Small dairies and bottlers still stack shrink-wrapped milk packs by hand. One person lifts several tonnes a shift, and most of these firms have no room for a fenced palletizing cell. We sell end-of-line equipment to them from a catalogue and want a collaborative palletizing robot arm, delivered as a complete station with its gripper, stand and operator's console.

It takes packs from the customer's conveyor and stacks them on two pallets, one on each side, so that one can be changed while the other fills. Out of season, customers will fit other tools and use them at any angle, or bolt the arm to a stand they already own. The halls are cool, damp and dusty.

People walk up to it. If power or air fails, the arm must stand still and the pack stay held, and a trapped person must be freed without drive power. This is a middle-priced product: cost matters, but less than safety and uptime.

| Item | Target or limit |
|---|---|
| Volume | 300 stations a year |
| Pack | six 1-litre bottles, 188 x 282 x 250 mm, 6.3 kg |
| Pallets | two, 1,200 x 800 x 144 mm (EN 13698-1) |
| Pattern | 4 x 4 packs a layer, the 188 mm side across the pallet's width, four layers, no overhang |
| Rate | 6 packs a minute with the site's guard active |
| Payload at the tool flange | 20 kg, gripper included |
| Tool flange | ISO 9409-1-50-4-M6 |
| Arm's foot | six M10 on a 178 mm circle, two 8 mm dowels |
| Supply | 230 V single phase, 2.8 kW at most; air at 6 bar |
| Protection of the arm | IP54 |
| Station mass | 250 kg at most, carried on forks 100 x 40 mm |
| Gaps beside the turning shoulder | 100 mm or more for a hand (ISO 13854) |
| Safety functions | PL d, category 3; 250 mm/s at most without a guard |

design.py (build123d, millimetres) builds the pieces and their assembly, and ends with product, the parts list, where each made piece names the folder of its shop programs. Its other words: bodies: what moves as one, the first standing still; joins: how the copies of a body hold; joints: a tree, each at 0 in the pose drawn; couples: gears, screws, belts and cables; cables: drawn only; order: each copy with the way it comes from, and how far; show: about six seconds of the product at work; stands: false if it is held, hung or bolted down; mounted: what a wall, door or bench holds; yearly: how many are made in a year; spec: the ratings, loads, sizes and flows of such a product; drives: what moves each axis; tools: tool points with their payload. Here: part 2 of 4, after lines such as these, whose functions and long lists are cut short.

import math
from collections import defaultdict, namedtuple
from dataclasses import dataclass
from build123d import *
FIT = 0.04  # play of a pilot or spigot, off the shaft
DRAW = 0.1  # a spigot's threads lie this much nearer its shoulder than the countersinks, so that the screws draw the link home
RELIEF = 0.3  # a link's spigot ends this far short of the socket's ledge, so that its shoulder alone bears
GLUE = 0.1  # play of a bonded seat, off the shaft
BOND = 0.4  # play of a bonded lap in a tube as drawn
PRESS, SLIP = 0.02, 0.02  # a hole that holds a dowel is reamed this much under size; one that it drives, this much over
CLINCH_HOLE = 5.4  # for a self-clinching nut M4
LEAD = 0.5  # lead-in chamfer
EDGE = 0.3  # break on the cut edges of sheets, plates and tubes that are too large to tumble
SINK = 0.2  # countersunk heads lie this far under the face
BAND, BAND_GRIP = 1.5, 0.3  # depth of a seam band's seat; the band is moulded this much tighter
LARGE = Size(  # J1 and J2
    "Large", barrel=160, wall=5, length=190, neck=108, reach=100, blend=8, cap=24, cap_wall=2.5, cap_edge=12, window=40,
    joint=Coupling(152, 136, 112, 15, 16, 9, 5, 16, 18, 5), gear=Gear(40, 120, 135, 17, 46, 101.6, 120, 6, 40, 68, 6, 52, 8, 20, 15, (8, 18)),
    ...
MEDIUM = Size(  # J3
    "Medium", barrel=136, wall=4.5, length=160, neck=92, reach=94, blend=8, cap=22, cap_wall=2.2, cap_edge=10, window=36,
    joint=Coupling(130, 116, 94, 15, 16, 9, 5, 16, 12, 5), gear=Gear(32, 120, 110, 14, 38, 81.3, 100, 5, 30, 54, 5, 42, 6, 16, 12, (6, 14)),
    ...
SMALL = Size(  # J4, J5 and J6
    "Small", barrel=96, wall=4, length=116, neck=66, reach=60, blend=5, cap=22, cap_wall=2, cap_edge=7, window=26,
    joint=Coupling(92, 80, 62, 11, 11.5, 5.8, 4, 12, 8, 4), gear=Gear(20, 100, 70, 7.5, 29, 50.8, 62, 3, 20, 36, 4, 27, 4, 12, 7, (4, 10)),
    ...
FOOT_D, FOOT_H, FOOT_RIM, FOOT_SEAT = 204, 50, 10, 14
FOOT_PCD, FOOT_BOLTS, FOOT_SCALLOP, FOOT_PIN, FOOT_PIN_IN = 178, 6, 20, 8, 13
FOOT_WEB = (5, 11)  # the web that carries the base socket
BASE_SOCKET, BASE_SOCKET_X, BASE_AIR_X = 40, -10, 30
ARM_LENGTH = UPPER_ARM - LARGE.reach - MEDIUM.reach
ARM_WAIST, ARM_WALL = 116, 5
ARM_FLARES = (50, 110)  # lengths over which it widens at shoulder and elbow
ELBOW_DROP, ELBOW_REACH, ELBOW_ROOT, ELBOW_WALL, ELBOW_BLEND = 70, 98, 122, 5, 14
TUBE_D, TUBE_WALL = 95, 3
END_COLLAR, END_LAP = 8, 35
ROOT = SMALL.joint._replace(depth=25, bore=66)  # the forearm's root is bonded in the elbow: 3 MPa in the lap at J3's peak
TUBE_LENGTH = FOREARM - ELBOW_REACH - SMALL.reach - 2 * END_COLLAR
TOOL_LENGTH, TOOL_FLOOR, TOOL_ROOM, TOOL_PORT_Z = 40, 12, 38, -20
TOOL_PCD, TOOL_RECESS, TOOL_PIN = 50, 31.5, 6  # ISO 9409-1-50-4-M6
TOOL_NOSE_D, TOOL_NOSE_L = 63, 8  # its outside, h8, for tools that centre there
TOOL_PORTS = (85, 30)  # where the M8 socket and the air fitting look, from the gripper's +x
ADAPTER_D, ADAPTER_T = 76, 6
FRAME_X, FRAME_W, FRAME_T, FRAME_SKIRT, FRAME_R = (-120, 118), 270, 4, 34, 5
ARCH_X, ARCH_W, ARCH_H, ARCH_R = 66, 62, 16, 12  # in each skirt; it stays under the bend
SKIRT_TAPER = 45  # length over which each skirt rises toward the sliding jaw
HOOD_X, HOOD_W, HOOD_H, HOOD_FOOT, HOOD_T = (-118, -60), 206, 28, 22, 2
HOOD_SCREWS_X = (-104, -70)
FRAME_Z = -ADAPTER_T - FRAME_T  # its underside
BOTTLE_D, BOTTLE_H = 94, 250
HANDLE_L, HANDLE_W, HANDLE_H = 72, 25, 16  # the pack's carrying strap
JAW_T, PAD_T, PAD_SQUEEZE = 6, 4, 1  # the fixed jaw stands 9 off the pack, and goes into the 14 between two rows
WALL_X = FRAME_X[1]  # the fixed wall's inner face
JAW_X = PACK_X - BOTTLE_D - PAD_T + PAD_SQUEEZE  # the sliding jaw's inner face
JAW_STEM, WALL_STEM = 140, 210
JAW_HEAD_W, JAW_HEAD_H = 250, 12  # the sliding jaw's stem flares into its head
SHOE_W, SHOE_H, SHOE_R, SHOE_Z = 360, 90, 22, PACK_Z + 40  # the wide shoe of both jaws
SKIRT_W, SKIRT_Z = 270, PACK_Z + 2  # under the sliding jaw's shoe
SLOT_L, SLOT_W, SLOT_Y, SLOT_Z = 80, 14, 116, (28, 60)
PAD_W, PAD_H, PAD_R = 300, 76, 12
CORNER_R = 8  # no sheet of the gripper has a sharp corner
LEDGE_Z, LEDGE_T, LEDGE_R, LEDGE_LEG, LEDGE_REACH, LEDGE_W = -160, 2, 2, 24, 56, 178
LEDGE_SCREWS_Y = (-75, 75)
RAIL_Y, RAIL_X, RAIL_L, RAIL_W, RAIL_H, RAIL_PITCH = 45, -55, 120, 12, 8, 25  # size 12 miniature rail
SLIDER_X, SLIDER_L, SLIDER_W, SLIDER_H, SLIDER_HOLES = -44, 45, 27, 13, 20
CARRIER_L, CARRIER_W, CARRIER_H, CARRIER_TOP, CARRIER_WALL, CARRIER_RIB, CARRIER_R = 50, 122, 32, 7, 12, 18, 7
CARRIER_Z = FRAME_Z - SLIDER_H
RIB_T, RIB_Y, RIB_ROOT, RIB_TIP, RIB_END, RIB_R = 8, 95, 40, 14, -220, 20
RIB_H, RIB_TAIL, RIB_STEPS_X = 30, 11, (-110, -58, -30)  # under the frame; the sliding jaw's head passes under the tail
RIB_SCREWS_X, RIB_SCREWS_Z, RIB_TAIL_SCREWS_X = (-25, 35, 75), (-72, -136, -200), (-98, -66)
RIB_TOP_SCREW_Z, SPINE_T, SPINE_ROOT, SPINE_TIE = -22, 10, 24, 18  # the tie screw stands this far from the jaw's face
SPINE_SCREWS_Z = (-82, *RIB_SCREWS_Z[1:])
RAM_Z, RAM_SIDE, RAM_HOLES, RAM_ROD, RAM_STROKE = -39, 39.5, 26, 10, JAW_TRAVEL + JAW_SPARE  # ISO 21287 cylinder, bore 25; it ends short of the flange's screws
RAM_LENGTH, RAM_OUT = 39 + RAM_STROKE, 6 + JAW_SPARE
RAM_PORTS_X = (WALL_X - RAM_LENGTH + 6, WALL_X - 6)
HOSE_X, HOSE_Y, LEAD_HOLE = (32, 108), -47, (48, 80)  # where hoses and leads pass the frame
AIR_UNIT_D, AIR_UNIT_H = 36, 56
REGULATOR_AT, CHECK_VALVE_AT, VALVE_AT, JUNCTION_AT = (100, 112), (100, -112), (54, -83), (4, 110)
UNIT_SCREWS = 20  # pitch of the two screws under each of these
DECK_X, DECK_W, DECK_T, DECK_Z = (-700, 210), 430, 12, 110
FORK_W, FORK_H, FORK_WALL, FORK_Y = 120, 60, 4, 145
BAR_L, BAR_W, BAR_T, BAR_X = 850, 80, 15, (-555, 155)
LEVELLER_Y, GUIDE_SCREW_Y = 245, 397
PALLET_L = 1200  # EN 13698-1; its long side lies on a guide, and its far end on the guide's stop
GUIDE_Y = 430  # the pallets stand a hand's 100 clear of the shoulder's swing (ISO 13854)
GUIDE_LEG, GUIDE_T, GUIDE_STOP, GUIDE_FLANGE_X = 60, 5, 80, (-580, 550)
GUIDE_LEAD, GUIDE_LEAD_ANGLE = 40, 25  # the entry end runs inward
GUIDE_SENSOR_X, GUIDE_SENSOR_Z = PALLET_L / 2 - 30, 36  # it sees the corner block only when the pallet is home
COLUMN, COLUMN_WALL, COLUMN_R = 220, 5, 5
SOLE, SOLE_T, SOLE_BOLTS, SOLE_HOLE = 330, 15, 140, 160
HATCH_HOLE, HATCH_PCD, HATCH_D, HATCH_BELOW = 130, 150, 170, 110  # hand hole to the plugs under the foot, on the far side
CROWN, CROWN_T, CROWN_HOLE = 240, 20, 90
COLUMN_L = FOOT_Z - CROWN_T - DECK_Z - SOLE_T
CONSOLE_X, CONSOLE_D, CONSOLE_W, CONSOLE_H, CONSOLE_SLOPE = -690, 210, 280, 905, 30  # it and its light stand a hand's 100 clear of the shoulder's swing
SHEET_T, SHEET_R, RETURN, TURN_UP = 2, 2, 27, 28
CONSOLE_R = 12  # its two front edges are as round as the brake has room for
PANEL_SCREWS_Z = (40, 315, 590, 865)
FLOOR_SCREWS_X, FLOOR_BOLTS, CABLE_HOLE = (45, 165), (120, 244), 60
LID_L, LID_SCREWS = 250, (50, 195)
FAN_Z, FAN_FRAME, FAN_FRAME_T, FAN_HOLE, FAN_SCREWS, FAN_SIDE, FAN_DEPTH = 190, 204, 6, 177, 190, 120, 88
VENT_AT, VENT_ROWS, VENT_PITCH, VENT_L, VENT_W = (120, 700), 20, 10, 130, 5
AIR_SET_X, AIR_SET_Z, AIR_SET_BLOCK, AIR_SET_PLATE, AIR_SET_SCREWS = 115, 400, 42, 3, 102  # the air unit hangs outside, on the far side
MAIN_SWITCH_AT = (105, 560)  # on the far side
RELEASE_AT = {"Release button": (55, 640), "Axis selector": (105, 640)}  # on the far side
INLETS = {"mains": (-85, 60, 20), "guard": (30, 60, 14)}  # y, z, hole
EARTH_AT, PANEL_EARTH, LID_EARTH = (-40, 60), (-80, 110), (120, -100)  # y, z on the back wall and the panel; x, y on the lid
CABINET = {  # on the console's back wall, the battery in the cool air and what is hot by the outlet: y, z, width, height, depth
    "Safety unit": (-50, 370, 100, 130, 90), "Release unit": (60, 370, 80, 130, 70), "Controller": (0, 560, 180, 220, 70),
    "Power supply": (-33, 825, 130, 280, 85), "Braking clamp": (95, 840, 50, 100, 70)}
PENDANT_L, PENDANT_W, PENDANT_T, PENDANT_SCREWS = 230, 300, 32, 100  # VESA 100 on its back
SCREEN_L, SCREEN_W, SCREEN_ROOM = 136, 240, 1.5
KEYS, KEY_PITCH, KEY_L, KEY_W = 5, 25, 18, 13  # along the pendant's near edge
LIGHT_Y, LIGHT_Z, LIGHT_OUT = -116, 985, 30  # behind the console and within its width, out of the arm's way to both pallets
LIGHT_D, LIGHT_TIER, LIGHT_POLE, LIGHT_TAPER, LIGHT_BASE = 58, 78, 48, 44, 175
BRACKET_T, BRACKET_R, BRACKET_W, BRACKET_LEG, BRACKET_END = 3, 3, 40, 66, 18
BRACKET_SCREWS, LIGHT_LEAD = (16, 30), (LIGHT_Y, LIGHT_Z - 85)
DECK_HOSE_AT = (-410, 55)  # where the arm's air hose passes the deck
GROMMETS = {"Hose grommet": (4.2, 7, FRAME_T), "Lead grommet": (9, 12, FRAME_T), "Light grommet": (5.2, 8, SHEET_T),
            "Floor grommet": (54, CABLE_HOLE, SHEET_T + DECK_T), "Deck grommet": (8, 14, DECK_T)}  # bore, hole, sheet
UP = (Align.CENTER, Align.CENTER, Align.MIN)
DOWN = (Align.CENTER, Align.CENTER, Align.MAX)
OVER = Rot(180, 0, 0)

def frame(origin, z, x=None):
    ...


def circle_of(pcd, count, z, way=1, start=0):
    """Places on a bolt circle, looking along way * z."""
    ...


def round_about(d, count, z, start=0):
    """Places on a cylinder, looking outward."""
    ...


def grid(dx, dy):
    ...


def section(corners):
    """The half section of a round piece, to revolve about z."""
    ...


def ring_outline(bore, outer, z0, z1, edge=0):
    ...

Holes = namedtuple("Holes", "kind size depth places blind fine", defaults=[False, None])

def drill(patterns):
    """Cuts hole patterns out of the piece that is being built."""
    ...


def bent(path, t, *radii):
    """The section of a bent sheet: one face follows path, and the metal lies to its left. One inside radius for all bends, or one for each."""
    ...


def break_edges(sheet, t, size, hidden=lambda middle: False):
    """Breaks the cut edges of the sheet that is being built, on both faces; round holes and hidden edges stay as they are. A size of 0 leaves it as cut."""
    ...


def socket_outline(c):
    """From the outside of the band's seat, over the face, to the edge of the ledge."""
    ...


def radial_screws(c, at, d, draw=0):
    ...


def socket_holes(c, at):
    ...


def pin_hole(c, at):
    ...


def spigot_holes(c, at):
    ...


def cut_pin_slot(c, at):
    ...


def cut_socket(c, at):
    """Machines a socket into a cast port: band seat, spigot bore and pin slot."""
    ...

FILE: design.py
def make_dowel(d, length):  # ISO 2338, or hardened to ISO 8734
    with BuildPart() as pin:
        revolve(section(ring_outline(0, d, 0, length, d / 10)), axis=Axis.Z)
    return pin.part


# ================================================================ foot, links and tool flange
FOOT_TOP = Pos(0, 0, FOOT_H)


def foot_bolts(z):
    return circle_of(FOOT_PCD, FOOT_BOLTS, z, 1, 90)


def foot_pins(z, way):
    return circle_of(FOOT_PCD, 2, z, way)


def foot_outline():
    c, (low, high) = LARGE.joint, FOOT_WEB
    socket = [(d, z + FOOT_H, *edge) for d, z, *edge in socket_outline(c)]
    return [(0, low), (c.outer, low), (c.outer, 0, LEAD), (FOOT_D, 0, LEAD), (FOOT_D, FOOT_RIM), (c.outer, FOOT_H - c.band - 2),
            (c.outer, FOOT_H - c.band), *socket, (c.bore, high), (0, high)]


def foot_holes():
    web = FOOT_WEB[1] - FOOT_WEB[0]
    return [Holes("clear", 10, FOOT_SEAT, foot_bolts(FOOT_SEAT)), Holes("ream", FOOT_PIN + 0.05, 9, foot_pins(0, -1), True),
            Holes("plain", BASE_SOCKET, web, [Pos(BASE_SOCKET_X, 0, FOOT_WEB[0]) * OVER]), Holes("tap", 10, web, [Pos(BASE_AIR_X, 0, FOOT_WEB[0]) * OVER], fine=1),
            *socket_holes(LARGE.joint, FOOT_TOP)]


def make_foot():
    with BuildPart() as foot:
        revolve(section(foot_outline()), axis=Axis.Z)
        with Locations(*foot_bolts(FOOT_SEAT)):
            Cylinder(FOOT_SCALLOP / 2, FOOT_H, align=UP, mode=Mode.SUBTRACT)
        cut_pin_slot(LARGE.joint, FOOT_TOP)
        drill(foot_holes())
    return foot.part


ARM_ENDS = ((LARGE.joint, Pos()), (MEDIUM.joint, Pos(0, 0, ARM_LENGTH) * OVER))


def arm_line(inset=0, first=0, last=ARM_LENGTH):
    """The upper arm's outline between its shoulders: a flare at each end, tangent to the waist."""
    low, high, waist = LARGE.joint.outer / 2 - inset, MEDIUM.joint.outer / 2 - inset, ARM_WAIST / 2 - inset
    a, b = Vector(waist, 0, ARM_FLARES[0] + 20), Vector(waist, 0, ARM_LENGTH - ARM_FLARES[1])
    return [Edge.make_tangent_arc(a, (0, 0, -1), (low, 0, first)), Edge.make_line(a, b), Edge.make_tangent_arc(b, (0, 0, 1), (high, 0, last))]


def arm_skin(stock=0):
    """The upper arm as a solid, with stock and draft on spigots and shoulders."""
    (a, _), (b, _) = ARM_ENDS
    ends = [[(c.outer / 2, 0, z + way * 2), (c.outer / 2, 0, z - way * stock), ((c.spigot - FIT) / 2 + stock, 0, z - way * 1.5 * stock),
             ((c.spigot - FIT) / 2 + stock, 0, z - way * (c.depth + stock)), (0, 0, z - way * (c.depth + 3 * stock))] for c, z, way in ((a, 0, 1), (b, ARM_LENGTH, -1))]
    with BuildPart() as skin:
        revolve(Face(Wire([*arm_line(0, 2, ARM_LENGTH - 2), *Wire.make_polygon(ends[0] + ends[1][::-1], close=False).edges()])), axis=Axis.Z)
    return skin.part


def arm_room(past=1):
    """The cored inside of the upper arm, which runs past both ends."""
    (a, _), (b, _) = ARM_ENDS
    waist, top = ARM_WAIST - 2 * ARM_WALL, ARM_LENGTH
    with BuildPart() as room:
        revolve(section([(0, -a.depth - past), (a.bore, -a.depth - past), (a.bore, 2), (a.bore + 14, 9), (a.bore + 14, 15), (waist + 6, 38), (waist, ARM_FLARES[0] + 20),
                         (waist, top - ARM_FLARES[1] + 20), (waist + 4, top - 45), (waist + 6, top - 16), (b.bore, top - 3), (b.bore, top + b.depth + past),
                         (0, top + b.depth + past)]), axis=Axis.Z)
    return room.part


def upper_arm_holes():
    return [h for c, at in ARM_ENDS for h in spigot_holes(c, at)]


def make_upper_arm():
    with BuildPart() as arm:
        add(arm_skin())
        add(arm_room(), mode=Mode.SUBTRACT)
        for c, at in ARM_ENDS:  # both spigots are faced back
            with Locations(at * Pos(0, 0, RELIEF - c.depth)):
                Cylinder(c.outer / 2, c.depth, align=DOWN, mode=Mode.SUBTRACT)
        ends = arm.edges().filter_by(GeomType.CIRCLE).group_by(Axis.Z)
        chamfer([group.sort_by(SortBy.RADIUS)[-1] for group in (ends[0], ends[-1])], 0.8)
        drill(upper_arm_holes())
    return arm.part


ELBOW_PORT = frame((ELBOW_REACH, 0, -ELBOW_DROP), (1, 0, 0), (0, 0, 1))
ELBOW_SOCKETS = ((MEDIUM.joint, Pos()), (ROOT, ELBOW_PORT))


def elbow_body(inset=0, stock=0):
    """The elbow's ball and the cone toward the forearm; with an inset, the room inside, which runs stock past both faces."""
    big, small = MEDIUM.joint, ROOT
    r, root, tip = big.outer / 2 - inset, ELBOW_ROOT - 2 * inset, TUBE_D - 2 * inset
    neck = [(big.bore / 2, stock), (big.bore / 2, -big.depth - 5), (r, -big.depth - 14)] if inset else [(r, stock)]
    nose = [(tip + 4, -small.depth - 8), (small.bore, -small.depth - 2), (small.bore, stock)] if inset else [(tip, -small.band - 3), (small.outer, -small.band), (small.outer, stock)]
    with BuildPart() as body:
        with BuildSketch(Plane.XZ.rotated((0, 0, 180))):
            with BuildLine():
                side = Polyline((0, -ELBOW_DROP - r), (0, stock), *neck, (r, -ELBOW_DROP))
                RadiusArc(side @ 1, side @ 0, r)
            make_face()
        revolve(axis=Axis.Z)
        revolve(ELBOW_PORT * section([(0, -ELBOW_REACH), (root, -ELBOW_REACH), *nose, (0, stock)]), axis=Axis(ELBOW_PORT))
        fillet(body.edges().filter_by(GeomType.BSPLINE), ELBOW_BLEND + inset)
    return body.part


def elbow_holes():
    return socket_holes(*ELBOW_SOCKETS[0])


def make_elbow():
    with BuildPart() as elbow:
        add(elbow_body())
        add(elbow_body(ELBOW_WALL, 1), mode=Mode.SUBTRACT)
        for c, at in ELBOW_SOCKETS:
            cut_socket(c, at)
        drill(elbow_holes())
    return elbow.part


def forearm_end_outline(c):
    lap, top, spigot = TUBE_D - 2 * TUBE_WALL - BOND, END_COLLAR + END_LAP, c.spigot - (GLUE if c is ROOT else FIT)
    return [(c.bore, RELIEF - c.depth, LEAD), (spigot, RELIEF - c.depth, 0.8), (spigot, 0), (c.outer, 0), (TUBE_D, 3), (TUBE_D, END_COLLAR), (lap, END_COLLAR),
            (lap, top, 1), (lap - 6, top, LEAD), (lap - 6, END_COLLAR + 4), (c.bore, 2)]


def forearm_end_holes(c):
    return [pin_hole(c, Pos())] if c is ROOT else spigot_holes(c, Pos())


def make_forearm_end(c):
    """The forearm's root, or its end at the wrist."""
    with BuildPart() as end:
        revolve(section(forearm_end_outline(c)), axis=Axis.Z)
        drill(forearm_end_holes(c))
    return end.part


def make_forearm_tube():
    with BuildPart() as tube:
        with BuildSketch():
            Circle(TUBE_D / 2)
            Circle(TUBE_D / 2 - TUBE_WALL, mode=Mode.SUBTRACT)
        extrude(amount=TUBE_LENGTH)
    return tube.part


def tool_screws(z, way):
    return circle_of(TOOL_PCD, 4, z, way, 45)


def tool_pin(z, way):
    return circle_of(TOOL_PCD, 1, z, way, 90)


def tool_ports():
    return [round_about(SMALL.joint.outer, 1, TOOL_PORT_Z, angle)[0] for angle in TOOL_PORTS]


def tool_flange_outline():
    c, face = SMALL.joint, -TOOL_LENGTH
    return [(0, face + 6), (TOOL_RECESS, face + 6), (TOOL_RECESS, face, LEAD), (TOOL_NOSE_D, face, LEAD), (TOOL_NOSE_D, face + TOOL_NOSE_L), (c.outer, face + TOOL_NOSE_L, 3), (c.outer, -c.band), *socket_outline(c)[:-1],
            (TOOL_ROOM, -c.depth, 1), (TOOL_ROOM, face + TOOL_FLOOR), (0, face + TOOL_FLOOR)]


def tool_flange_holes():
    wall = (SMALL.joint.outer - TOOL_ROOM) / 2 + 1
    return [Holes("tap", 6, 11.5, tool_screws(-TOOL_LENGTH, -1), True), Holes("ream", TOOL_PIN, 7, tool_pin(-TOOL_LENGTH, -1), True),
            *(Holes("tap", 10, wall, [port], fine=1) for port in tool_ports()), *socket_holes(SMALL.joint, Pos())]


def make_tool_flange():
    with BuildPart() as flange:
        revolve(section(tool_flange_outline()), axis=Axis.Z)
        cut_pin_slot(SMALL.joint, Pos())
        drill(tool_flange_holes())
    return flange.part


def make_bulkhead(thread, inside, across, nose, out, bore):
    """A socket, gland or fitting that goes through a wall: thread toward -z, a hexagon and a round nose."""
    with BuildPart() as fitting:
        with BuildSketch():
            RegularPolygon(across / 2, 6, major_radius=False)
        extrude(amount=across / 4)
        revolve(section([(0, -inside), (thread, -inside, 0.4), (thread, 0), (nose, 0.1), (nose, out, 0.6), (0, out)]), axis=Axis.Z)
        drill([Holes("plain", bore, inside + out, [Pos(0, 0, out)])])
    return fitting.part


# ================================================================ gripper
def adapter_outline():
    return [(0, FRAME_Z + 0.5), (TOOL_RECESS - FIT, FRAME_Z + 0.5, LEAD), (TOOL_RECESS - FIT, -ADAPTER_T), (ADAPTER_D, -ADAPTER_T, LEAD), (ADAPTER_D, 0, LEAD),
            (TOOL_RECESS - FIT, 0), (TOOL_RECESS - FIT, 5, LEAD), (0, 5)]


def adapter_holes():
    return [Holes("clear", 6, ADAPTER_T, tool_screws(0, 1)), Holes("ream", TOOL_PIN - PRESS, ADAPTER_T, tool_pin(0, 1))]


def make_adapter():
    with BuildPart() as adapter:
        revolve(section(adapter_outline()), axis=Axis.Z)
        drill(adapter_holes())
    return adapter.part


def rail_screws(z):
    return [Pos(RAIL_X + RAIL_PITCH * k, y, z) * OVER for y in (-RAIL_Y, RAIL_Y) for k in range(-2, 3)]


def unit_screws(z):
    return [Pos(*at, z) * g * OVER for at in (REGULATOR_AT, CHECK_VALVE_AT, VALVE_AT, JUNCTION_AT) for g in grid(UNIT_SCREWS, 0)]


RIBS = [Pos(0, y, 0) for y in (-RIB_Y, RIB_Y)]


def rib_holes():
    return [Holes("tap", 4, 9.5, [Pos(x, 0, FRAME_Z) for x in RIB_SCREWS_X], True), Holes("tap", 4, RIB_TAIL, [Pos(x, 0, FRAME_Z) for x in RIB_TAIL_SCREWS_X]),
            Holes("tap", 4, 11.5, [frame((WALL_X, 0, z), (1, 0, 0)) for z in (RIB_TOP_SCREW_Z, *RIB_SCREWS_Z)], True)]


def rib_screws(patterns, out):
    return [rib * p * Pos(0, 0, out) for rib in RIBS for h in patterns for p in h.places]


FRAME_GROMMETS = {"Hose grommet": [Pos(x, HOSE_Y, -ADAPTER_T) for x in HOSE_X], "Lead grommet": [Pos(*LEAD_HOLE, -ADAPTER_T)]}


def grommet_holes(name, places):
    return Holes("plain", *GROMMETS[name][1:], places)


def make_grommet(bore, hole, sheet):
    lip = hole + 3.5
    with BuildPart() as grommet:
        revolve(section([(bore, 1.5, 0.4), (lip, 1.5, 0.8), (lip, 0), (hole, 0), (hole, -sheet), (lip, -sheet), (lip, -sheet - 1.5, 0.8), (bore, -sheet - 1.5, 0.4)]), axis=Axis.Z)
    return grommet.part


def hood_screws(z):
    return [Pos(x, way * (HOOD_W / 2 + HOOD_FOOT - 9), z) for x in HOOD_SCREWS_X for way in (-1, 1)]


def frame_holes():
    top = -ADAPTER_T
    return [Holes("plain", TOOL_RECESS + 0.2, FRAME_T, [Pos(0, 0, top)]), Holes("clear", 6, FRAME_T, tool_screws(top, 1)),
            Holes("plain", TOOL_PIN + 0.2, FRAME_T, tool_pin(top, 1)), Holes("tap", 3, FRAME_T, rail_screws(FRAME_Z)),
            Holes("clear", 4, FRAME_T, unit_screws(FRAME_Z)), Holes("sunk", 4, FRAME_T, rib_screws(rib_holes()[:2], FRAME_T)), Holes("tap", 4, FRAME_T, hood_screws(top)),
            *(grommet_holes(name, places) for name, places in FRAME_GROMMETS.items())]


def make_gripper_frame():
    y, top, low = FRAME_W / 2, -ADAPTER_T, -ADAPTER_T - FRAME_SKIRT
    with BuildPart() as tray:
        extrude(Plane.YZ.offset(FRAME_X[0]) * bent([(y, top - FRAME_SKIRT), (y, top), (-y, top), (-y, top - FRAME_SKIRT)], FRAME_T, FRAME_R),
                amount=FRAME_X[1] - FRAME_X[0], dir=(1, 0, 0))
        with BuildSketch(Plane.XZ):
            Polygon((FRAME_X[0], low), (FRAME_X[0] + SKIRT_TAPER, low), (FRAME_X[0], low + ARCH_H), align=None)
        extrude(amount=y, both=True, mode=Mode.SUBTRACT)
        fillet(tray.edges().filter_by(Axis.Y).filter_by_position(Axis.Z, low - 1, low + ARCH_H + 1), CORNER_R)
        with BuildSketch(Plane.XZ):
            with Locations((ARCH_X, low)):
                RectangleRounded(ARCH_W, 2 * ARCH_H, ARCH_R)
        extrude(amount=y, both=True, mode=Mode.SUBTRACT)
        drill(frame_holes())
    return tray.part


def make_hood():
    """A folded cover over the rails' end of the frame."""
    (x0, x1), y, low, t = HOOD_X, HOOD_W / 2, -ADAPTER_T, HOOD_T
    top = low + HOOD_H
    with BuildPart() as hood:
        extrude(Plane.YZ.offset(x0 + 2 * t) * bent([(-y - HOOD_FOOT, low), (-y, low), (-y, top - t), (y, top - t), (y, low), (y + HOOD_FOOT, low)], t, t),
                amount=x1 - x0 - 2 * t, dir=(1, 0, 0))
        extrude(Plane.XZ * bent([(x1, top), (x0, top), (x0, low + 1)], t, t), amount=y - 2 * t, both=True)
        drill([Holes("clear", 4, t, hood_screws(low + t))])
    return hood.part


def make_rib():
    (end, tail, full), low = RIB_STEPS_X, FRAME_Z - RIB_H
    knee = (WALL_X - RIB_ROOT, low)
    with BuildPart() as rib:
        with BuildSketch(Plane.XZ) as side:
            Polygon((WALL_X, RIB_END), (WALL_X, FRAME_Z), (end, FRAME_Z), (end, FRAME_Z - RIB_TAIL), (tail, FRAME_Z - RIB_TAIL), (full, low), knee,
                    (WALL_X - RIB_TIP, RIB_END), align=None)
            fillet(side.vertices().sort_by_distance(knee)[0], RIB_R)
            fillet([side.vertices().sort_by_distance(p)[0] for p in ((tail, FRAME_Z - RIB_TAIL), (full, low), (WALL_X - RIB_TIP, RIB_END))], CORNER_R)
        extrude(amount=RIB_T / 2, both=True)
        drill(rib_holes())
    return rib.part


def spine_tie(z):
    return [Pos(JAW_X + SPINE_TIE, 0, z)]


def spine_screws(x):
    return [frame((x, 0, z), (-1, 0, 0)) for z in SPINE_SCREWS_Z]


def spine_holes():
    return [Holes("tap", 5, 14.5, spine_tie(CARRIER_Z - CARRIER_H), True), Holes("tap", 4, 11.5, spine_screws(JAW_X), True)]


def make_spine():
    top = CARRIER_Z - CARRIER_H
    with BuildPart() as spine:
        with BuildSketch(Plane.XZ) as side:
            Polygon((JAW_X, top), (JAW_X, RIB_END), (JAW_X + RIB_TIP, RIB_END), (JAW_X + SPINE_ROOT, LEDGE_Z), (JAW_X + SPINE_ROOT, top), align=None)
            fillet(side.vertices().group_by(Axis.Y)[0].sort_by(Axis.X)[-1], CORNER_R)
        extrude(amount=SPINE_T / 2, both=True)
        drill(spine_holes())
    return spine.part


def carrier_face(x):
    return [frame((x, y, CARRIER_Z - z), (-1, 0, 0)) for y in (-RAIL_Y, RAIL_Y) for z in (8, CARRIER_H - 7)]


def slider_screws(z):
    return [Pos(SLIDER_X, y, z) * g * OVER for y in (-RAIL_Y, RAIL_Y) for g in grid(SLIDER_HOLES, SLIDER_HOLES)]


def jaw_carrier_holes():
    return [Holes("clear", 3, CARRIER_TOP, slider_screws(CARRIER_Z - CARRIER_TOP)), Holes("tap", 5, 8, carrier_face(JAW_X), True),
            Holes("clear", 5, CARRIER_H, spine_tie(CARRIER_Z)), Holes("tap", 6, 12, [frame((JAW_X + CARRIER_L, 0, RAM_Z), (1, 0, 0))], True)]


def make_jaw_carrier():
    with BuildPart() as carrier:
        with Locations((JAW_X, 0, CARRIER_Z)):
            Box(CARRIER_L, CARRIER_W, CARRIER_H, align=(Align.MIN, Align.CENTER, Align.MAX))
        with BuildSketch(Plane.XY.offset(CARRIER_Z - CARRIER_TOP)):  # a pocket on each side of the rib
            with Locations(*[(JAW_X + CARRIER_WALL + CARRIER_L / 2, way * (CARRIER_RIB + CARRIER_W) / 2) for way in (-1, 1)]):
                RectangleRounded(CARRIER_L, CARRIER_W, CARRIER_R)
        extrude(amount=-CARRIER_H, mode=Mode.SUBTRACT)
        drill(jaw_carrier_holes())
    return carrier.part


def jaw_sketch(stem, top, sliding):
    """A jaw in the flat, as (y, z): a stem and a wide shoe with four slots; the sliding jaw has a flared head and a skirt too."""
    neck = top - JAW_HEAD_H
    with BuildSketch() as sketch:
        for width, low, high in [(SHOE_W, SHOE_Z, SHOE_Z + SHOE_H), (stem, SHOE_Z + SHOE_H, top)] + [(SKIRT_W, SKIRT_Z, SHOE_Z), (JAW_HEAD_W, neck, top)] * sliding:
            with Locations((0, low)):
                Rectangle(width, high - low, align=(Align.CENTER, Align.MIN))
        corners = lambda z: sketch.vertices().filter_by_position(Axis.Y, z - 0.1, z + 0.1).sort_by(Axis.X)
        for z, r in [(SHOE_Z + SHOE_H, SHOE_R), (SHOE_Z, SHOE_R), (top, 3)] + [(SKIRT_Z, CORNER_R)] * sliding:
            fillet(corners(z), r)
        if sliding:
            fillet(corners(neck)[1:3], SHOE_R)
            fillet(corners(neck)[::3], CORNER_R)
        with Locations(*[(y, SHOE_Z + z) for y in (-SLOT_Y, SLOT_Y) for z in SLOT_Z]):
            SlotOverall(SLOT_L, SLOT_W, mode=Mode.SUBTRACT)
    return sketch.sketch


def sliding_jaw_holes():
    return [Holes("clear", 5, JAW_T, carrier_face(JAW_X - JAW_T)), Holes("sunk", 4, JAW_T, spine_screws(JAW_X - JAW_T))]


def make_sliding_jaw(edge=EDGE):  # the pads hold the pack by friction alone: 2 x 123 N x 0.6 is 2.4 times its weight
    with BuildPart() as jaw:
        extrude(Plane.YZ.offset(JAW_X - JAW_T) * jaw_sketch(JAW_STEM, CARRIER_Z, sliding=True), amount=JAW_T, dir=(1, 0, 0))
        break_edges(jaw, JAW_T, edge)
        drill(sliding_jaw_holes())
    return jaw.part


def ram_screws(x):
    return [frame((x, 0, RAM_Z), (1, 0, 0), (0, 1, 0)) * g for g in grid(RAM_HOLES, RAM_HOLES)]


def ledge_screws(x):
    return [frame((x, y, LEDGE_Z + LEDGE_LEG - 8), (-1, 0, 0)) for y in LEDGE_SCREWS_Y]


def fixed_jaw_holes():
    return [Holes("clear", 5, JAW_T, ram_screws(WALL_X + JAW_T)), Holes("tap", 4, JAW_T, ledge_screws(WALL_X)), Holes("sunk", 4, JAW_T, rib_screws(rib_holes()[2:], JAW_T))]


def make_fixed_jaw(edge=EDGE):  # nothing of it reaches under the pack, so it lifts straight out between two rows
    with BuildPart() as jaw:
        extrude(Plane.YZ.offset(WALL_X) * jaw_sketch(WALL_STEM, -ADAPTER_T, sliding=False), amount=JAW_T, dir=(1, 0, 0))
        break_edges(jaw, JAW_T, edge)
        drill(fixed_jaw_holes())
    return jaw.part


def make_pad():
    with BuildPart() as pad:
        with BuildSketch():
            RectangleRounded(PAD_W, PAD_H, PAD_R)
        extrude(amount=PAD_T)
    return pad.part


PACK_SENSOR_AT = Pos(WALL_X - 36, 0, LEDGE_Z + LEDGE_T)


def make_ledge():  # keeps a pack from riding up, and carries the pack sensor
    with BuildPart() as ledge:
        extrude(Plane.XZ * bent([(WALL_X - LEDGE_REACH, LEDGE_Z), (WALL_X, LEDGE_Z), (WALL_X, LEDGE_Z + LEDGE_LEG)], LEDGE_T, LEDGE_R), amount=LEDGE_W / 2, both=True)
        fillet(ledge.edges().filter_by(Axis.Z).group_by(Axis.X)[0] + ledge.edges().filter_by(Axis.X).group_by(Axis.Z)[-1], CORNER_R)
        drill([Holes("clear", 4, LEDGE_T, ledge_screws(WALL_X - LEDGE_T) + [PACK_SENSOR_AT * g for g in grid(0, UNIT_SCREWS)]), Holes("plain", 8, LEDGE_T, [PACK_SENSOR_AT])])
    return ledge.part


# ---------------------------------------------------------------- bought pieces of the gripper
def rail_section(play):
    w, waist = RAIL_W / 2 + play, RAIL_W / 2 - 1 + play
    half = [(w, -play), (w, 3.6), (waist, 4.6), (waist, 5.4), (w, 6.4), (w, RAIL_H + play)]
    return Plane.YZ * Face(Wire.make_polygon(half + [(-y, z) for y, z in half[::-1]]))


def make_rail():
    with BuildPart() as rail:
        extrude(rail_section(0), amount=RAIL_L / 2, both=True)
        with Locations(*[(RAIL_PITCH * k, 0, RAIL_H) for k in range(-2, 3)]):
            CounterBoreHole(1.75, 3, 4.5)
    return rail.part


SLIDER_THREADS = [Holes("tap", 3, 3.5, [Pos(0, 0, SLIDER_H) * g for g in grid(SLIDER_HOLES, SLIDER_HOLES)])]


def make_slider():
    with BuildPart() as slider:
        with Locations((0, 0, SLIDER_H)):
            Box(SLIDER_L - 12, SLIDER_W, SLIDER_H - 3, align=DOWN)
        with Locations((0, 0, SLIDER_H - 0.5)):
            Box(SLIDER_L, SLIDER_W - 1, SLIDER_H - 3.5, align=DOWN)
        extrude(rail_section(0.1), amount=SLIDER_L / 2, both=True, mode=Mode.SUBTRACT)
        drill(SLIDER_THREADS)
    return slider.part


RAM_AT = frame((WALL_X, 0, RAM_Z), (-1, 0, 0), (0, 0, 1))  # its rod looks at the sliding jaw, its ports along -y
RAM_PORTS = [RAM_AT.inverse() * frame((x, -RAM_SIDE / 2, RAM_Z), (0, -1, 0), (0, 0, 1)) for x in RAM_PORTS_X]
RAM_THREADS = [Holes("tap", 5, 12, [g * OVER for g in grid(RAM_HOLES, RAM_HOLES)]), Holes("tap", 5, 4.5, RAM_PORTS)]
ROD_THREAD = [Holes("tap", 6, 12, [Pos(0, 0, RAM_LENGTH + RAM_OUT)])]
JAW_SWITCHES = [RAM_AT * Pos(2.25 - RAM_SIDE / 2, 0, z) for z in (12, RAM_LENGTH - 32)]  # they sense the piston with a pack gripped, and open
COUPLING_L = WALL_X - RAM_LENGTH - RAM_OUT - JAW_X - CARRIER_L


def make_ram_body():
    with BuildPart() as body:
        with BuildSketch():
            RectangleRounded(RAM_SIDE, RAM_SIDE, 4)
        extrude(amount=RAM_LENGTH)
        with Locations((-RAM_SIDE / 2, 0, 0)):  # groove for the jaw switches
            Box(9, 5.2, RAM_LENGTH, align=UP, mode=Mode.SUBTRACT)
        drill([*RAM_THREADS, Holes("plain", RAM_ROD + 0.1, RAM_LENGTH - 12, [Pos(0, 0, RAM_LENGTH)])])
    return body.part


def make_ram_rod():
    with BuildPart() as rod:
        revolve(section(ring_outline(0, RAM_ROD, 17, RAM_LENGTH + RAM_OUT, LEAD)), axis=Axis.Z)
        drill(ROD_THREAD)
    return rod.part


def make_coupling():
    with BuildPart() as coupling:
        revolve(section([(0, -9), (6, -9, LEAD), (6, 0), (15, 0, 1), (15, 18, 2), (9, 18), (9, COUPLING_L), (6, COUPLING_L), (6, COUPLING_L + 10, LEAD), (0, COUPLING_L + 10)]), axis=Axis.Z)
    return coupling.part


def make_hose_fitting():
    with BuildPart() as fitting:
        revolve(section([(2.5, -4), (5, -4, 0.4), (5, 0), (9, 0), (9, 10, 1), (6, 10), (6, 12), (8, 12), (8, 13), (4.1, 13), (4.1, 3), (2.5, 3)]), axis=Axis.Z)
    return fitting.part


def make_bar(length, width, high):
    with BuildPart() as bar:
        Box(length, width, high, align=UP)
    return bar.part


UNIT_THREADS = [Holes("tap", 4, 7, [g * OVER for g in grid(UNIT_SCREWS, 0)])]
VALVE_SIZE, JUNCTION_SIZE, PACK_SENSOR_SIZE = (62, 18, 24), (46, 26, 16), (32, 16, 11)
PORT_Z, NIPPLE = 9, 6


def add_nipples(places):
    """Push-in collars for 4 mm hose, or sockets for thin leads."""
    with Locations(*[p * Pos(0, 0, -2) for p in places]):
        Cylinder(4, NIPPLE + 2, align=UP)
    drill([Holes("plain", 4, NIPPLE, [p * Pos(0, 0, NIPPLE) for p in places])])


def knob_ports(inlet):
    return [round_about(AIR_UNIT_D - 4, 1, PORT_Z, angle)[0] for angle in (inlet, inlet + 90)]


REGULATOR_PORTS, CHECK_VALVE_PORTS = knob_ports(180), knob_ports(90)


def make_air_knob(ports):
    """The regulator, or the check valve with its pressure switch."""
    with BuildPart() as unit:
        revolve(section([(0, 0), (AIR_UNIT_D - 4, 0), (AIR_UNIT_D - 4, 26), (AIR_UNIT_D - 10, 28), (AIR_UNIT_D - 10, 35), (AIR_UNIT_D, 37),
                         (AIR_UNIT_D, AIR_UNIT_H, 3), (0, AIR_UNIT_H)]), axis=Axis.Z)
        add_nipples(ports)
        drill(UNIT_THREADS)
    return unit.part


def make_box_unit(size, nipples=()):
    with BuildPart() as unit:
        Box(*size, align=UP)
        fillet(unit.edges().filter_by(Axis.Z), 2)
        if nipples:
            add_nipples(nipples)
        drill(UNIT_THREADS)
    return unit.part


VALVE_NIPPLES = [frame((x, way * VALVE_SIZE[1] / 2, PORT_Z + 7), (0, way, 0)) for x, way in ((-22, 1), (22, 1), (-14, -1))]


def bottle_places():
    return [(x, y) for x in (-BOTTLE_D / 2, BOTTLE_D / 2) for y in (-BOTTLE_D, 0, BOTTLE_D)]


def make_pack():
    """Six one-litre bottles, held together by their film."""
    d = BOTTLE_D - 1
    with BuildPart() as pack:
        with BuildSketch(Plane.XZ, mode=Mode.PRIVATE) as side:
            with BuildLine():
                wall = Polyline((18, BOTTLE_H - 18), (0, BOTTLE_H - 18), (0, 0), (d / 2 - 5, 0), (d / 2, 5), (d / 2, 115))
                TangentArc(wall @ 1, wall @ 0, tangent=(0, 1))
            make_face()
        with Locations(*bottle_places()):
            add(Solid.revolve(side.sketch.face(), 360, Axis.Z))
        Box(BOTTLE_D, 2 * BOTTLE_D, 12, align=UP)
    return pack.part


def make_pack_sleeves():
    with BuildPart() as sleeves:
        with BuildSketch(Plane.XY.offset(20)):
            with Locations(*bottle_places()):
                Circle(BOTTLE_D / 2 + 0.2)
            with Locations(*bottle_places()):
                Circle(BOTTLE_D / 2 - 0.5, mode=Mode.SUBTRACT)
        extrude(amount=88)
    return sleeves.part


def make_pack_caps():
    with BuildPart() as caps:
        with Locations(*[(x, y, BOTTLE_H - 18) for x, y in bottle_places()]):
            Cylinder(20, 18, align=UP)
        with BuildSketch(Plane.XY.offset(BOTTLE_H - 1)):  # the film's top
            RectangleRounded(BOTTLE_D + 44, 2 * BOTTLE_D + 44, 22)
        extrude(amount=1)
        with BuildSketch(Plane.XZ):
            for less, mode in ((0, Mode.ADD), (1, Mode.SUBTRACT)):
                with BuildLine():
                    arch = ThreePointArc((less - HANDLE_L / 2, BOTTLE_H), (0, BOTTLE_H + HANDLE_H - less), (HANDLE_L / 2 - less, BOTTLE_H))
                    Line(arch @ 1, arch @ 0)
                make_face(mode=mode)
        extrude(amount=HANDLE_W / 2, both=True)
    return caps.part


# ================================================================ station
CONSOLE_AT = Pos(CONSOLE_X, 0, DECK_Z)
CONSOLE_MIDDLE = Pos(CONSOLE_D / 2, 0, 0)


def sole_bolts(z):
    return [Pos(x, y, z) for x in (-SOLE_BOLTS, 0, SOLE_BOLTS) for y in (-SOLE_BOLTS, 0, SOLE_BOLTS) if x or y]


def floor_bolts(z):
    return [CONSOLE_MIDDLE * g * Pos(0, 0, z) for g in grid(*FLOOR_BOLTS)]


def make_plate(length, width, t, r, holes, at=(0, 0), edge=0):
    with BuildPart() as plate:
        with BuildSketch():
            with Locations(at):
                RectangleRounded(length, width, r)
        extrude(amount=t)
        break_edges(plate, t, edge)
        drill(holes)
        cable_holes = [e for e in plate.edges() if e.is_closed and e.radius > t]
        if edge and cable_holes:
            chamfer(cable_holes, edge)
    return plate.part


def deck_holes():
    console = Pos(CONSOLE_X, 0, 0)
    return [Holes("tap", 10, DECK_T, sole_bolts(DECK_T)), Holes("tap", 8, DECK_T, [console * p for p in floor_bolts(DECK_T)]),
            Holes("plain", CABLE_HOLE, DECK_T, [console * CONSOLE_MIDDLE * Pos(0, 0, DECK_T)]), Holes("plain", SOLE_HOLE, DECK_T, [Pos(0, 0, DECK_T)]),
            grommet_holes("Deck grommet", [Pos(*DECK_HOSE_AT, DECK_T)])]


def make_deck(edge=EDGE):
    return make_plate(DECK_X[1] - DECK_X[0], DECK_W, DECK_T, 15, deck_holes(), (sum(DECK_X) / 2, 0), edge)


FORK_L = DECK_X[1] - DECK_X[0] - 20

def make_fork_tube():
    with BuildPart() as tube:
        with BuildSketch():
            RectangleRounded(FORK_W, FORK_H, 2 * FORK_WALL)
            RectangleRounded(FORK_W - 2 * FORK_WALL, FORK_H - 2 * FORK_WALL, FORK_WALL, mode=Mode.SUBTRACT)
        extrude(amount=FORK_L)
        chamfer([e for end in tube.faces().filter_by(Axis.Z) for e in end.edges()], EDGE)  # both mouths are deburred by hand after the saw
    return tube.part


HATCH_AT = frame((0, COLUMN / 2, COLUMN_L - HATCH_BELOW), (0, 1, 0), (1, 0, 0))


def hatch_screws(z):
    return circle_of(HATCH_PCD, 4, z, 1, 45)


def column_holes():
    return [Holes("plain", HATCH_HOLE, COLUMN_WALL, [HATCH_AT]), Holes("tap", 5, COLUMN_WALL, [HATCH_AT * p for p in hatch_screws(0)])]


def make_column(way):
    """One folded half of the pedestal: the near one (-1), or the far one (1) with the hand hole."""
    half = way * COLUMN / 2
    with BuildPart() as column:
        extrude(bent([(half, 0), (half, half), (-half, half), (-half, 0)], COLUMN_WALL, COLUMN_R), amount=COLUMN_L, dir=(0, 0, 1))
        if way > 0:
            drill(column_holes())
    return column.part


def make_hatch():
    with BuildPart() as hatch:
        Cylinder(HATCH_D / 2, SHEET_T, align=UP)
        drill([Holes("clear", 5, SHEET_T, hatch_screws(SHEET_T))])
    return hatch.part


def foot_bar_holes():
    return [Holes("tap", d, BAR_T, [Pos(0, way * y, BAR_T) for way in (-1, 1)]) for d, y in ((16, LEVELLER_Y), (10, GUIDE_SCREW_Y))]


def make_foot_bar(edge=EDGE):
    return make_plate(BAR_W, BAR_L, BAR_T, 10, foot_bar_holes(), edge=edge)


def sole_holes():
    return [Holes("clear", 10, SOLE_T, sole_bolts(SOLE_T)), Holes("plain", SOLE_HOLE, SOLE_T, [Pos(0, 0, SOLE_T)])]


def make_sole_plate(edge=EDGE):
    return make_plate(SOLE, SOLE, SOLE_T, 25, sole_holes(), edge=edge)


def crown_holes():
    return [Holes("tap", 10, CROWN_T, foot_bolts(CROWN_T)), Holes("ream", FOOT_PIN - PRESS, FOOT_PIN_IN, foot_pins(CROWN_T, 1), True), Holes("plain", CROWN_HOLE, CROWN_T, [Pos(0, 0, CROWN_T)])]


def make_crown_plate():
    return make_plate(CROWN, CROWN, CROWN_T, 20, crown_holes())


def guide_holes(way):
    return [Holes("clear", 10, GUIDE_T, [Pos(x, way * (GUIDE_Y - GUIDE_SCREW_Y), GUIDE_T) for x in BAR_X]),
            Holes("tap", 18, GUIDE_T, [frame((GUIDE_SENSOR_X, 0, GUIDE_SENSOR_Z), (0, -way, 0))], fine=1)]


def make_pallet_guide(way, edge=EDGE):
    """The near guide (1), whose face looks along -y, or the far one (-1): a folded angle with a lead-in and an end stop."""
    end, bend, (x0, x1) = PALLET_L / 2, 2 * GUIDE_T, GUIDE_FLANGE_X
    entry = (-end - GUIDE_LEAD / math.tan(math.radians(GUIDE_LEAD_ANGLE)), GUIDE_LEAD)
    with BuildPart() as flange:
        extrude(Plane.YZ.offset(x0) * bent([(0, GUIDE_LEG / 2), (0, 0), (GUIDE_LEG, 0)], GUIDE_T, GUIDE_T), amount=x1 - x0, dir=(1, 0, 0))
        break_edges(flange, GUIDE_T, edge)
    with BuildPart() as guide:
        extrude(Plane.XY.offset(bend) * bent([entry, (-end, 0), (end, 0), (end, -GUIDE_STOP)], GUIDE_T, GUIDE_T), amount=GUIDE_LEG - bend, dir=(0, 0, 1))
        break_edges(guide, GUIDE_T, edge)
        add(flange)
        if way < 0:
            mirror(about=Plane.XZ, mode=Mode.REPLACE)
        drill(guide_holes(way))
    return guide.part


def make_leveller():
    """A levelling foot whose plate is anchored to the floor."""
    with BuildPart() as foot:
        with BuildSketch():
            with Locations((25, 0)):
                SlotCenterToCenter(50, 76)
            with Locations((62, 0)):
                Circle(7, mode=Mode.SUBTRACT)
        extrude(amount=5)
        revolve(section([(0, 5), (66, 5), (30, 12), (16, 12), (16, 66, 1), (0, 66)]), axis=Axis.Z)
    return foot.part


def console_top(x):
    return CONSOLE_H + x * math.tan(math.radians(CONSOLE_SLOPE))


LID_AT = Pos(0, 0, CONSOLE_H) * Rot(0, -CONSOLE_SLOPE, 0)  # on the lid's underside, x up the slope
PENDANT_AT = LID_AT * Pos(PENDANT_L / 2 + 12, 0, SHEET_T)


def on_side(way, x, z, out=0):
    """A place on the console's near (-1) or far (1) side."""
    return frame((x, way * (CONSOLE_W / 2 + out), z), (0, way, 0), (1, 0, 0))


BRACKET_AT = Pos(CONSOLE_D, LIGHT_Y, LIGHT_Z)
AIR_SET_AT = Pos(AIR_SET_X, CONSOLE_W / 2, AIR_SET_Z)
MAIN_SWITCH = on_side(1, *MAIN_SWITCH_AT)


def on_back(y, z, out=0):
    return frame((CONSOLE_D + out, y, z), (1, 0, 0), (0, 1, 0))


def on_sides(points, out=0):
    return [on_side(way, x, z, out) for way in (-1, 1) for x, z in points]


def panel_screws(out=0):
    return [frame((-out, way * (CONSOLE_W / 2 - RETURN + 7), z), (-1, 0, 0)) for way in (-1, 1) for z in PANEL_SCREWS_Z]


def floor_screws(out=0):
    return on_sides([(x, TURN_UP - 10) for x in FLOOR_SCREWS_X], out)


def lid_screws(out=0):
    return on_sides([(p.X, p.Z) for p in ((LID_AT * Pos(x, 0, 10 - TURN_UP)).position for x in LID_SCREWS)], out)


def cabinet_screws(name):
    y, z, width, high, _ = CABINET[name]
    return [on_back(y, z) * g for g in grid(width - 24 if width > 60 else 0, high - 24)]


def bracket_screws(out=0):
    return [on_back(LIGHT_Y, LIGHT_Z - BRACKET_LEG + 8 + BRACKET_SCREWS[1] / 2, out) * g for g in grid(*BRACKET_SCREWS)]


def fan_screws(out=0):
    return [on_back(0, FAN_Z, out) * g for g in grid(FAN_SCREWS, FAN_SCREWS)]


def air_set_screws(out=0):
    return [on_side(1, AIR_SET_X, AIR_SET_Z + AIR_SET_BLOCK / 3, out) * g for g in grid(AIR_SET_SCREWS, 0)]


def shell_nuts():
    return panel_screws() + lid_screws() + bracket_screws() + fan_screws() + air_set_screws()


PANEL_STUD, LID_STUD = frame((-SHEET_T, *PANEL_EARTH), (1, 0, 0)), Pos(*LID_EARTH, SHEET_T) * OVER


def console_shell_holes():
    return [Holes("plain", CLINCH_HOLE, SHEET_T, shell_nuts()),
            Holes("clear", 4, SHEET_T, floor_screws() + [p for name in CABINET for p in cabinet_screws(name)]),
            Holes("clear", 5, SHEET_T, [on_back(*EARTH_AT)]), Holes("plain", 22.5, SHEET_T, [MAIN_SWITCH, *(on_side(1, *at) for at in RELEASE_AT.values())]),
            grommet_holes("Light grommet", [on_back(*LIGHT_LEAD)]),
            *(Holes("plain", d + 0.3, SHEET_T, [on_back(y, z)]) for y, z, d in INLETS.values())]


def make_console_shell(edge=EDGE):
    y, bend, front, nose = CONSOLE_W / 2, SHEET_T + SHEET_R, CONSOLE_R + SHEET_T, CONSOLE_R - SHEET_T
    low, high, top = CONSOLE_H - 1, console_top(CONSOLE_D - bend) - 3, console_top(CONSOLE_D)
    with BuildPart() as shell:
        extrude(bent([(0, RETURN - y), (0, -y), (CONSOLE_D, -y), (CONSOLE_D, y), (0, y), (0, y - RETURN)], SHEET_T, nose, SHEET_R, SHEET_R, nose), amount=top, dir=(0, 0, 1))
        with BuildSketch(Plane.XZ):  # the sloping top
            Polygon((0, low), (front, low), (front, console_top(front) - 3), (CONSOLE_D - bend, high), (CONSOLE_D, high), (CONSOLE_D, top), (0, top), align=None)
        extrude(amount=y, both=True, mode=Mode.SUBTRACT)
        with BuildSketch(Plane.XZ.offset(-y)):  # air outlet
            with Locations(*[(VENT_AT[0], VENT_AT[1] + VENT_PITCH * k) for k in range(VENT_ROWS)]):
                SlotOverall(VENT_L, VENT_W)
        extrude(amount=SHEET_T, mode=Mode.SUBTRACT)
        with BuildSketch(Plane(on_back(0, FAN_Z))):
            RectangleRounded(FAN_HOLE, FAN_HOLE, 4)
        extrude(amount=-SHEET_T, mode=Mode.SUBTRACT)
        break_edges(shell, SHEET_T, edge, hidden=lambda p: p.Z > low - SHEET_T)  # the lid covers the top edge
        drill(console_shell_holes())
    return shell.part


def make_console_panel(edge=EDGE):
    with BuildPart() as panel:
        with BuildSketch(Plane.YZ):
            with Locations((0, CONSOLE_H / 2)):
                RectangleRounded(CONSOLE_W - 2 * CONSOLE_R, CONSOLE_H - 4, 3)
        extrude(amount=-SHEET_T)
        break_edges(panel, SHEET_T, edge)
        drill([Holes("clear", 4, SHEET_T, panel_screws(SHEET_T)), Holes("plain", 4, SHEET_T, [PANEL_STUD * OVER])])
    return panel.part


def console_floor_holes():
    return [Holes("clear", 8, SHEET_T, floor_bolts(SHEET_T)), Holes("plain", CABLE_HOLE, SHEET_T, [CONSOLE_MIDDLE * Pos(0, 0, SHEET_T)]),
            Holes("plain", CLINCH_HOLE, SHEET_T, floor_screws(-SHEET_T))]


def make_console_floor():
    y = CONSOLE_W / 2 - SHEET_T
    with BuildPart() as floor:
        extrude(Plane.YZ.offset(CONSOLE_D / 2) * bent([(-y, TURN_UP), (-y, 0), (y, 0), (y, TURN_UP)], SHEET_T, SHEET_R), amount=CONSOLE_D / 2 - CONSOLE_R - 1, both=True)
        drill(console_floor_holes())
    return floor.part


def make_console_lid():
    y, back = CONSOLE_W / 2 + SHEET_T, LID_AT.inverse()
    with BuildPart() as lid:
        extrude(Plane.YZ.offset(-4) * bent([(y, -TURN_UP), (y, SHEET_T), (-y, SHEET_T), (-y, -TURN_UP)], SHEET_T, SHEET_R), amount=LID_L, dir=(1, 0, 0))
        drill([Holes("clear", 4, SHEET_T, [back * p for p in lid_screws(SHEET_T) + [PENDANT_AT * g for g in grid(PENDANT_SCREWS, PENDANT_SCREWS)]]),
               Holes("plain", 24, SHEET_T, [back * PENDANT_AT]), Holes("plain", 4, SHEET_T, [LID_STUD * OVER])])
    return lid.part


def make_light_bracket():
    with BuildPart() as bracket:
        extrude(Plane.XZ * bent([(LIGHT_OUT + BRACKET_END, 0), (0, 0), (0, -BRACKET_LEG)], BRACKET_T, BRACKET_R), amount=BRACKET_W / 2, both=True)
        fillet(bracket.edges().filter_by(Axis.Z).group_by(Axis.X)[-1], BRACKET_END)
        fillet(bracket.edges().filter_by(Axis.X).group_by(Axis.Z)[0], BRACKET_R)
        drill([Holes("clear", 4, BRACKET_T, [BRACKET_AT.inverse() * p for p in bracket_screws(BRACKET_T)]), Holes("plain", 20.5, BRACKET_T, [Pos(LIGHT_OUT, 0, 0)])])
    return bracket.part


# ---------------------------------------------------------------- bought pieces of the console
def make_light_pole():
    with BuildPart() as pole:
        revolve(section([(0, -12), (20, -12, LEAD), (20, 0), (34, 0), (34, 5, 1), (30, 5), (30, LIGHT_POLE), (LIGHT_D - 4, LIGHT_POLE + LIGHT_TAPER), (LIGHT_D - 4, LIGHT_BASE), (0, LIGHT_BASE)]), axis=Axis.Z)
    return pole.part


def make_light_tier():
    with BuildPart() as tier:
        revolve(section([(0, 0), (LIGHT_D - 3, 0), (LIGHT_D - 3, 3), (LIGHT_D, 4), (LIGHT_D, 28), (LIGHT_D - 2, 29), (LIGHT_D, 30), (LIGHT_D, LIGHT_TIER, 2), (0, LIGHT_TIER)]), axis=Axis.Z)
    return tier.part


PENDANT_THREADS = [Holes("tap", 4, 8, [g * OVER for g in grid(PENDANT_SCREWS, PENDANT_SCREWS)])]
STOP_AT = Pos(-12, PENDANT_W / 2 - 16, PENDANT_T)


def make_pendant():
    with BuildPart() as pendant:
        for z, less in ((0, 36), (PENDANT_T - 14, 0), (PENDANT_T - 3, 0), (PENDANT_T, 6)):
            with BuildSketch(Plane.XY.offset(z)):
                RectangleRounded(PENDANT_L - less, PENDANT_W - less, 22 - less / 4)
        loft(ruled=True)
        with BuildSketch(Plane.XY.offset(PENDANT_T)):
            RectangleRounded(SCREEN_L + 2 * SCREEN_ROOM, SCREEN_W + 2 * SCREEN_ROOM, 3 + SCREEN_ROOM)
        extrude(amount=-2.5, mode=Mode.SUBTRACT)
        with BuildSketch(Plane.XY.offset(PENDANT_T)):
            with Locations((0, 16 - PENDANT_W / 2)):
                with GridLocations(KEY_PITCH, 0, KEYS, 1):
                    RectangleRounded(KEY_L, KEY_W, 4)
        extrude(amount=2)
        drill(PENDANT_THREADS)
    return pendant.part


def make_screen():
    return make_plate(SCREEN_L, SCREEN_W, 2, 3, [])


def make_stop_button():
    with BuildPart() as button:
        revolve(section([(0, 0), (22, 0), (22, 5), (16, 5), (16, 11), (30, 13), (30, 20, 3), (0, 22)]), axis=Axis.Z)
    return button.part


def cabinet_threads(name):
    y, z = CABINET[name][:2]
    return [Holes("tap", 4, 8, [on_back(y, z).inverse() * p for p in cabinet_screws(name)])]


def make_cabinet_unit(name):
    """A cased unit on the console's back wall, with a row of terminals on its front."""
    _, _, width, high, depth = CABINET[name]
    with BuildPart() as unit:
        Box(width, high, depth, align=DOWN)
        fillet(unit.edges().filter_by(Axis.Z), 3)
        with Locations((0, 0, -depth)):
            Box(width - 16, 16, 10, align=DOWN)
        drill(cabinet_threads(name))
    return unit.part


def make_filter_fan():
    """A louvred frame outside the wall, the filter's box in it, and an axial fan behind."""
    box, bore = FAN_HOLE - 1, FAN_SIDE - 6
    with BuildPart() as fan:
        for side, high in ((FAN_FRAME, FAN_FRAME_T), (box, -30), (FAN_SIDE, -FAN_DEPTH)):
            with BuildSketch():
                RectangleRounded(side, side, 5)
            extrude(amount=high)
        Box(box - 6, box - 6, 27, align=DOWN, mode=Mode.SUBTRACT)
        Cylinder(bore / 2, FAN_DEPTH - 2, align=DOWN, mode=Mode.SUBTRACT)
        with BuildSketch():  # louvres
            with GridLocations(box / 2 - 4, 12, 2, 14):
                Rectangle(box / 2 - 8, 7)
        extrude(amount=FAN_FRAME_T, mode=Mode.SUBTRACT)
        with BuildSketch(Plane.XY.offset(-FAN_DEPTH)):  # finger guard
            Circle(bore / 2)
            with GridLocations(9, 0, 13, 1):
                Rectangle(2, bore, mode=Mode.SUBTRACT)
            Circle(bore / 5, mode=Mode.SUBTRACT)
        extrude(amount=2, mode=Mode.SUBTRACT)
        drill([Holes("clear", 4, FAN_FRAME_T, [on_back(0, FAN_Z).inverse() * p for p in fan_screws(FAN_FRAME_T)])])
    return fan.part


AIR_SET_Y = AIR_SET_PLATE + AIR_SET_BLOCK / 2
AIR_SET_PORTS = [frame((way * (AIR_SET_BLOCK + NIPPLE), AIR_SET_Y, 0), (way, 0, 0)) for way in (-1, 1)]  # in, out


def make_air_set():
    """On one wall plate: the lockable shut-off valve, then the filter regulator with its knob, gauge, bowl and drain."""
    half = AIR_SET_BLOCK / 2
    valve, regulator = Pos(-half, AIR_SET_Y, half), Pos(half, AIR_SET_Y, 0)
    with BuildPart() as unit:
        Box(AIR_SET_SCREWS + 14, AIR_SET_PLATE, AIR_SET_BLOCK, align=(Align.CENTER, Align.MIN, Align.CENTER))
        with Locations((0, AIR_SET_Y, 0)):
            Box(2 * AIR_SET_BLOCK, AIR_SET_BLOCK, AIR_SET_BLOCK)
        with Locations(valve):
            Cylinder(16, 12, align=UP)
            Box(8, 30, 28, align=UP)
        revolve(regulator * section([(0, -108), (8, -108), (8, -96), (38, -96, 8), (38, 0), (24, 0), (24, 34), (32, 34), (32, 62, 3), (0, 62)]), axis=Axis(regulator))
        with Locations(regulator * frame((0, half, 0), (0, 1, 0))):
            Cylinder(18, 14, align=UP)
        with Locations(*AIR_SET_PORTS):
            Cylinder(6, NIPPLE, align=DOWN)
        drill([Holes("clear", 4, AIR_SET_PLATE, [AIR_SET_AT.inverse() * p for p in air_set_screws(AIR_SET_PLATE)]),
               Holes("plain", 7, 8, [valve * frame((4, 7, 20), (1, 0, 0))]),  # for a padlock
               *(Holes("plain", d, NIPPLE, [port]) for d, port in zip((6, 4), AIR_SET_PORTS))])
    return unit.part


def make_main_switch():
    with BuildPart() as switch:
        revolve(section([(0, -40), (22, -40), (22, 0), (56, 0), (56, 8, 2), (30, 8), (30, 14), (0, 14)]), axis=Axis.Z)
        with Locations((0, 0, 14)):
            Box(10, 46, 14, align=UP)
    return switch.part


def make_release_control(turns):
    """The axis selector with its wing, or the release button, sunk in its guard."""
    head = [(30, 4), (0, 4)] if turns else [(30, 16, 1), (25, 16), (25, 6), (22, 6), (22, 9), (0, 9)]
    with BuildPart() as control:
        revolve(section([(0, -36), (22, -36), (22, 0), (30, 0), *head]), axis=Axis.Z)
        if turns:
            Box(7, 26, 20, align=UP)
    return control.part


def make_pallet_sensor():  # set a little behind the guide's face, where no pallet strikes it
    with BuildPart() as sensor:
        revolve(section(ring_outline(0, 18, -38, -0.5, 0.3)), axis=Axis.Z)
    return sensor.part


# ================================================================ where the copies stand, and the order in which they go in
PLACES, BODIES, JOINS, FASTENERS = defaultdict(list), defaultdict(list), [], {}


def put(piece, body, at, places=(Pos(),)):
    """Sets copies of a piece on a body, and gives their names."""
    names = [f"{piece}-{len(PLACES[piece]) + k + 1}" for k in range(len(places))]
    PLACES[piece] += [at * p for p in places]
    BODIES[body] += names
    return names


def copies(name, piece):
    return [place * piece for place in PLACES[name]]


def place_of(copy):
    piece, _, number = copy.rpartition("-")
    return PLACES[piece][int(number) - 1]


def fastener(kind, d, length):
    standard = {"Cap screw": "ISO4762 M", "Sunk screw": "ISO10642 M", "Button screw": "ISO7380 M", "Dowel": "ISO2338 "}[kind]
    name = f"{kind} {standard.split(' ')[1]}{d}x{length}"
    FASTENERS[name] = {"bought": f"{standard}{d}x{length}"}
    return name


def point(at, x=0, y=0, z=0):
    return [round(v, 3) for v in (at * Pos(x, y, z)).position]


def way_of(at, x=0, y=0, z=1):
    return [round(v, 6) for v in (at * Pos(x, y, z)).position - at.position]


def join(a, b, how):
    JOINS.extend([one, b[0], how] for one in a)


def step(names, at=None, travel=40, way=(0, 0, 1)):
    """One step of the order: the copies come along a way of the frame at, or along their own z."""
    return {"put": names, "from": way_of(at or place_of(names[0]), *way), "travel": travel}


def one_by_one(names, travel=25, way=(0, 0, 1)):
    return [step([name], travel=travel, way=way) for name in names]


def group(name, steps):
    return {"group": name, "steps": steps}


BACK = (0, 0, -1)


def band_on(name, body, at):
    return {"put": put(name, body, at), "in_place": "opened"}


def couple(s, at, socket_body, band):
    """The radial screws and the band of a coupling whose socket's face is at."""
    c = s.joint
    screws = put(fastener("Sunk screw", c.screw, c.length), socket_body, Pos(), radial_screws(c, at, c.outer - 2 * (BAND + SINK - DRAW), DRAW))
    return [*one_by_one(screws), band_on(f"{s.name} {band}", socket_body, at)]


def clocking_pin(c, at, body, spigot):
    pin = put(fastener("Dowel", c.pin, 2 * c.pin), body, at, round_about(c.spigot - 2 * c.pin, 1, -c.row))
    join(pin, spigot, "press")
    return step(pin, travel=15)
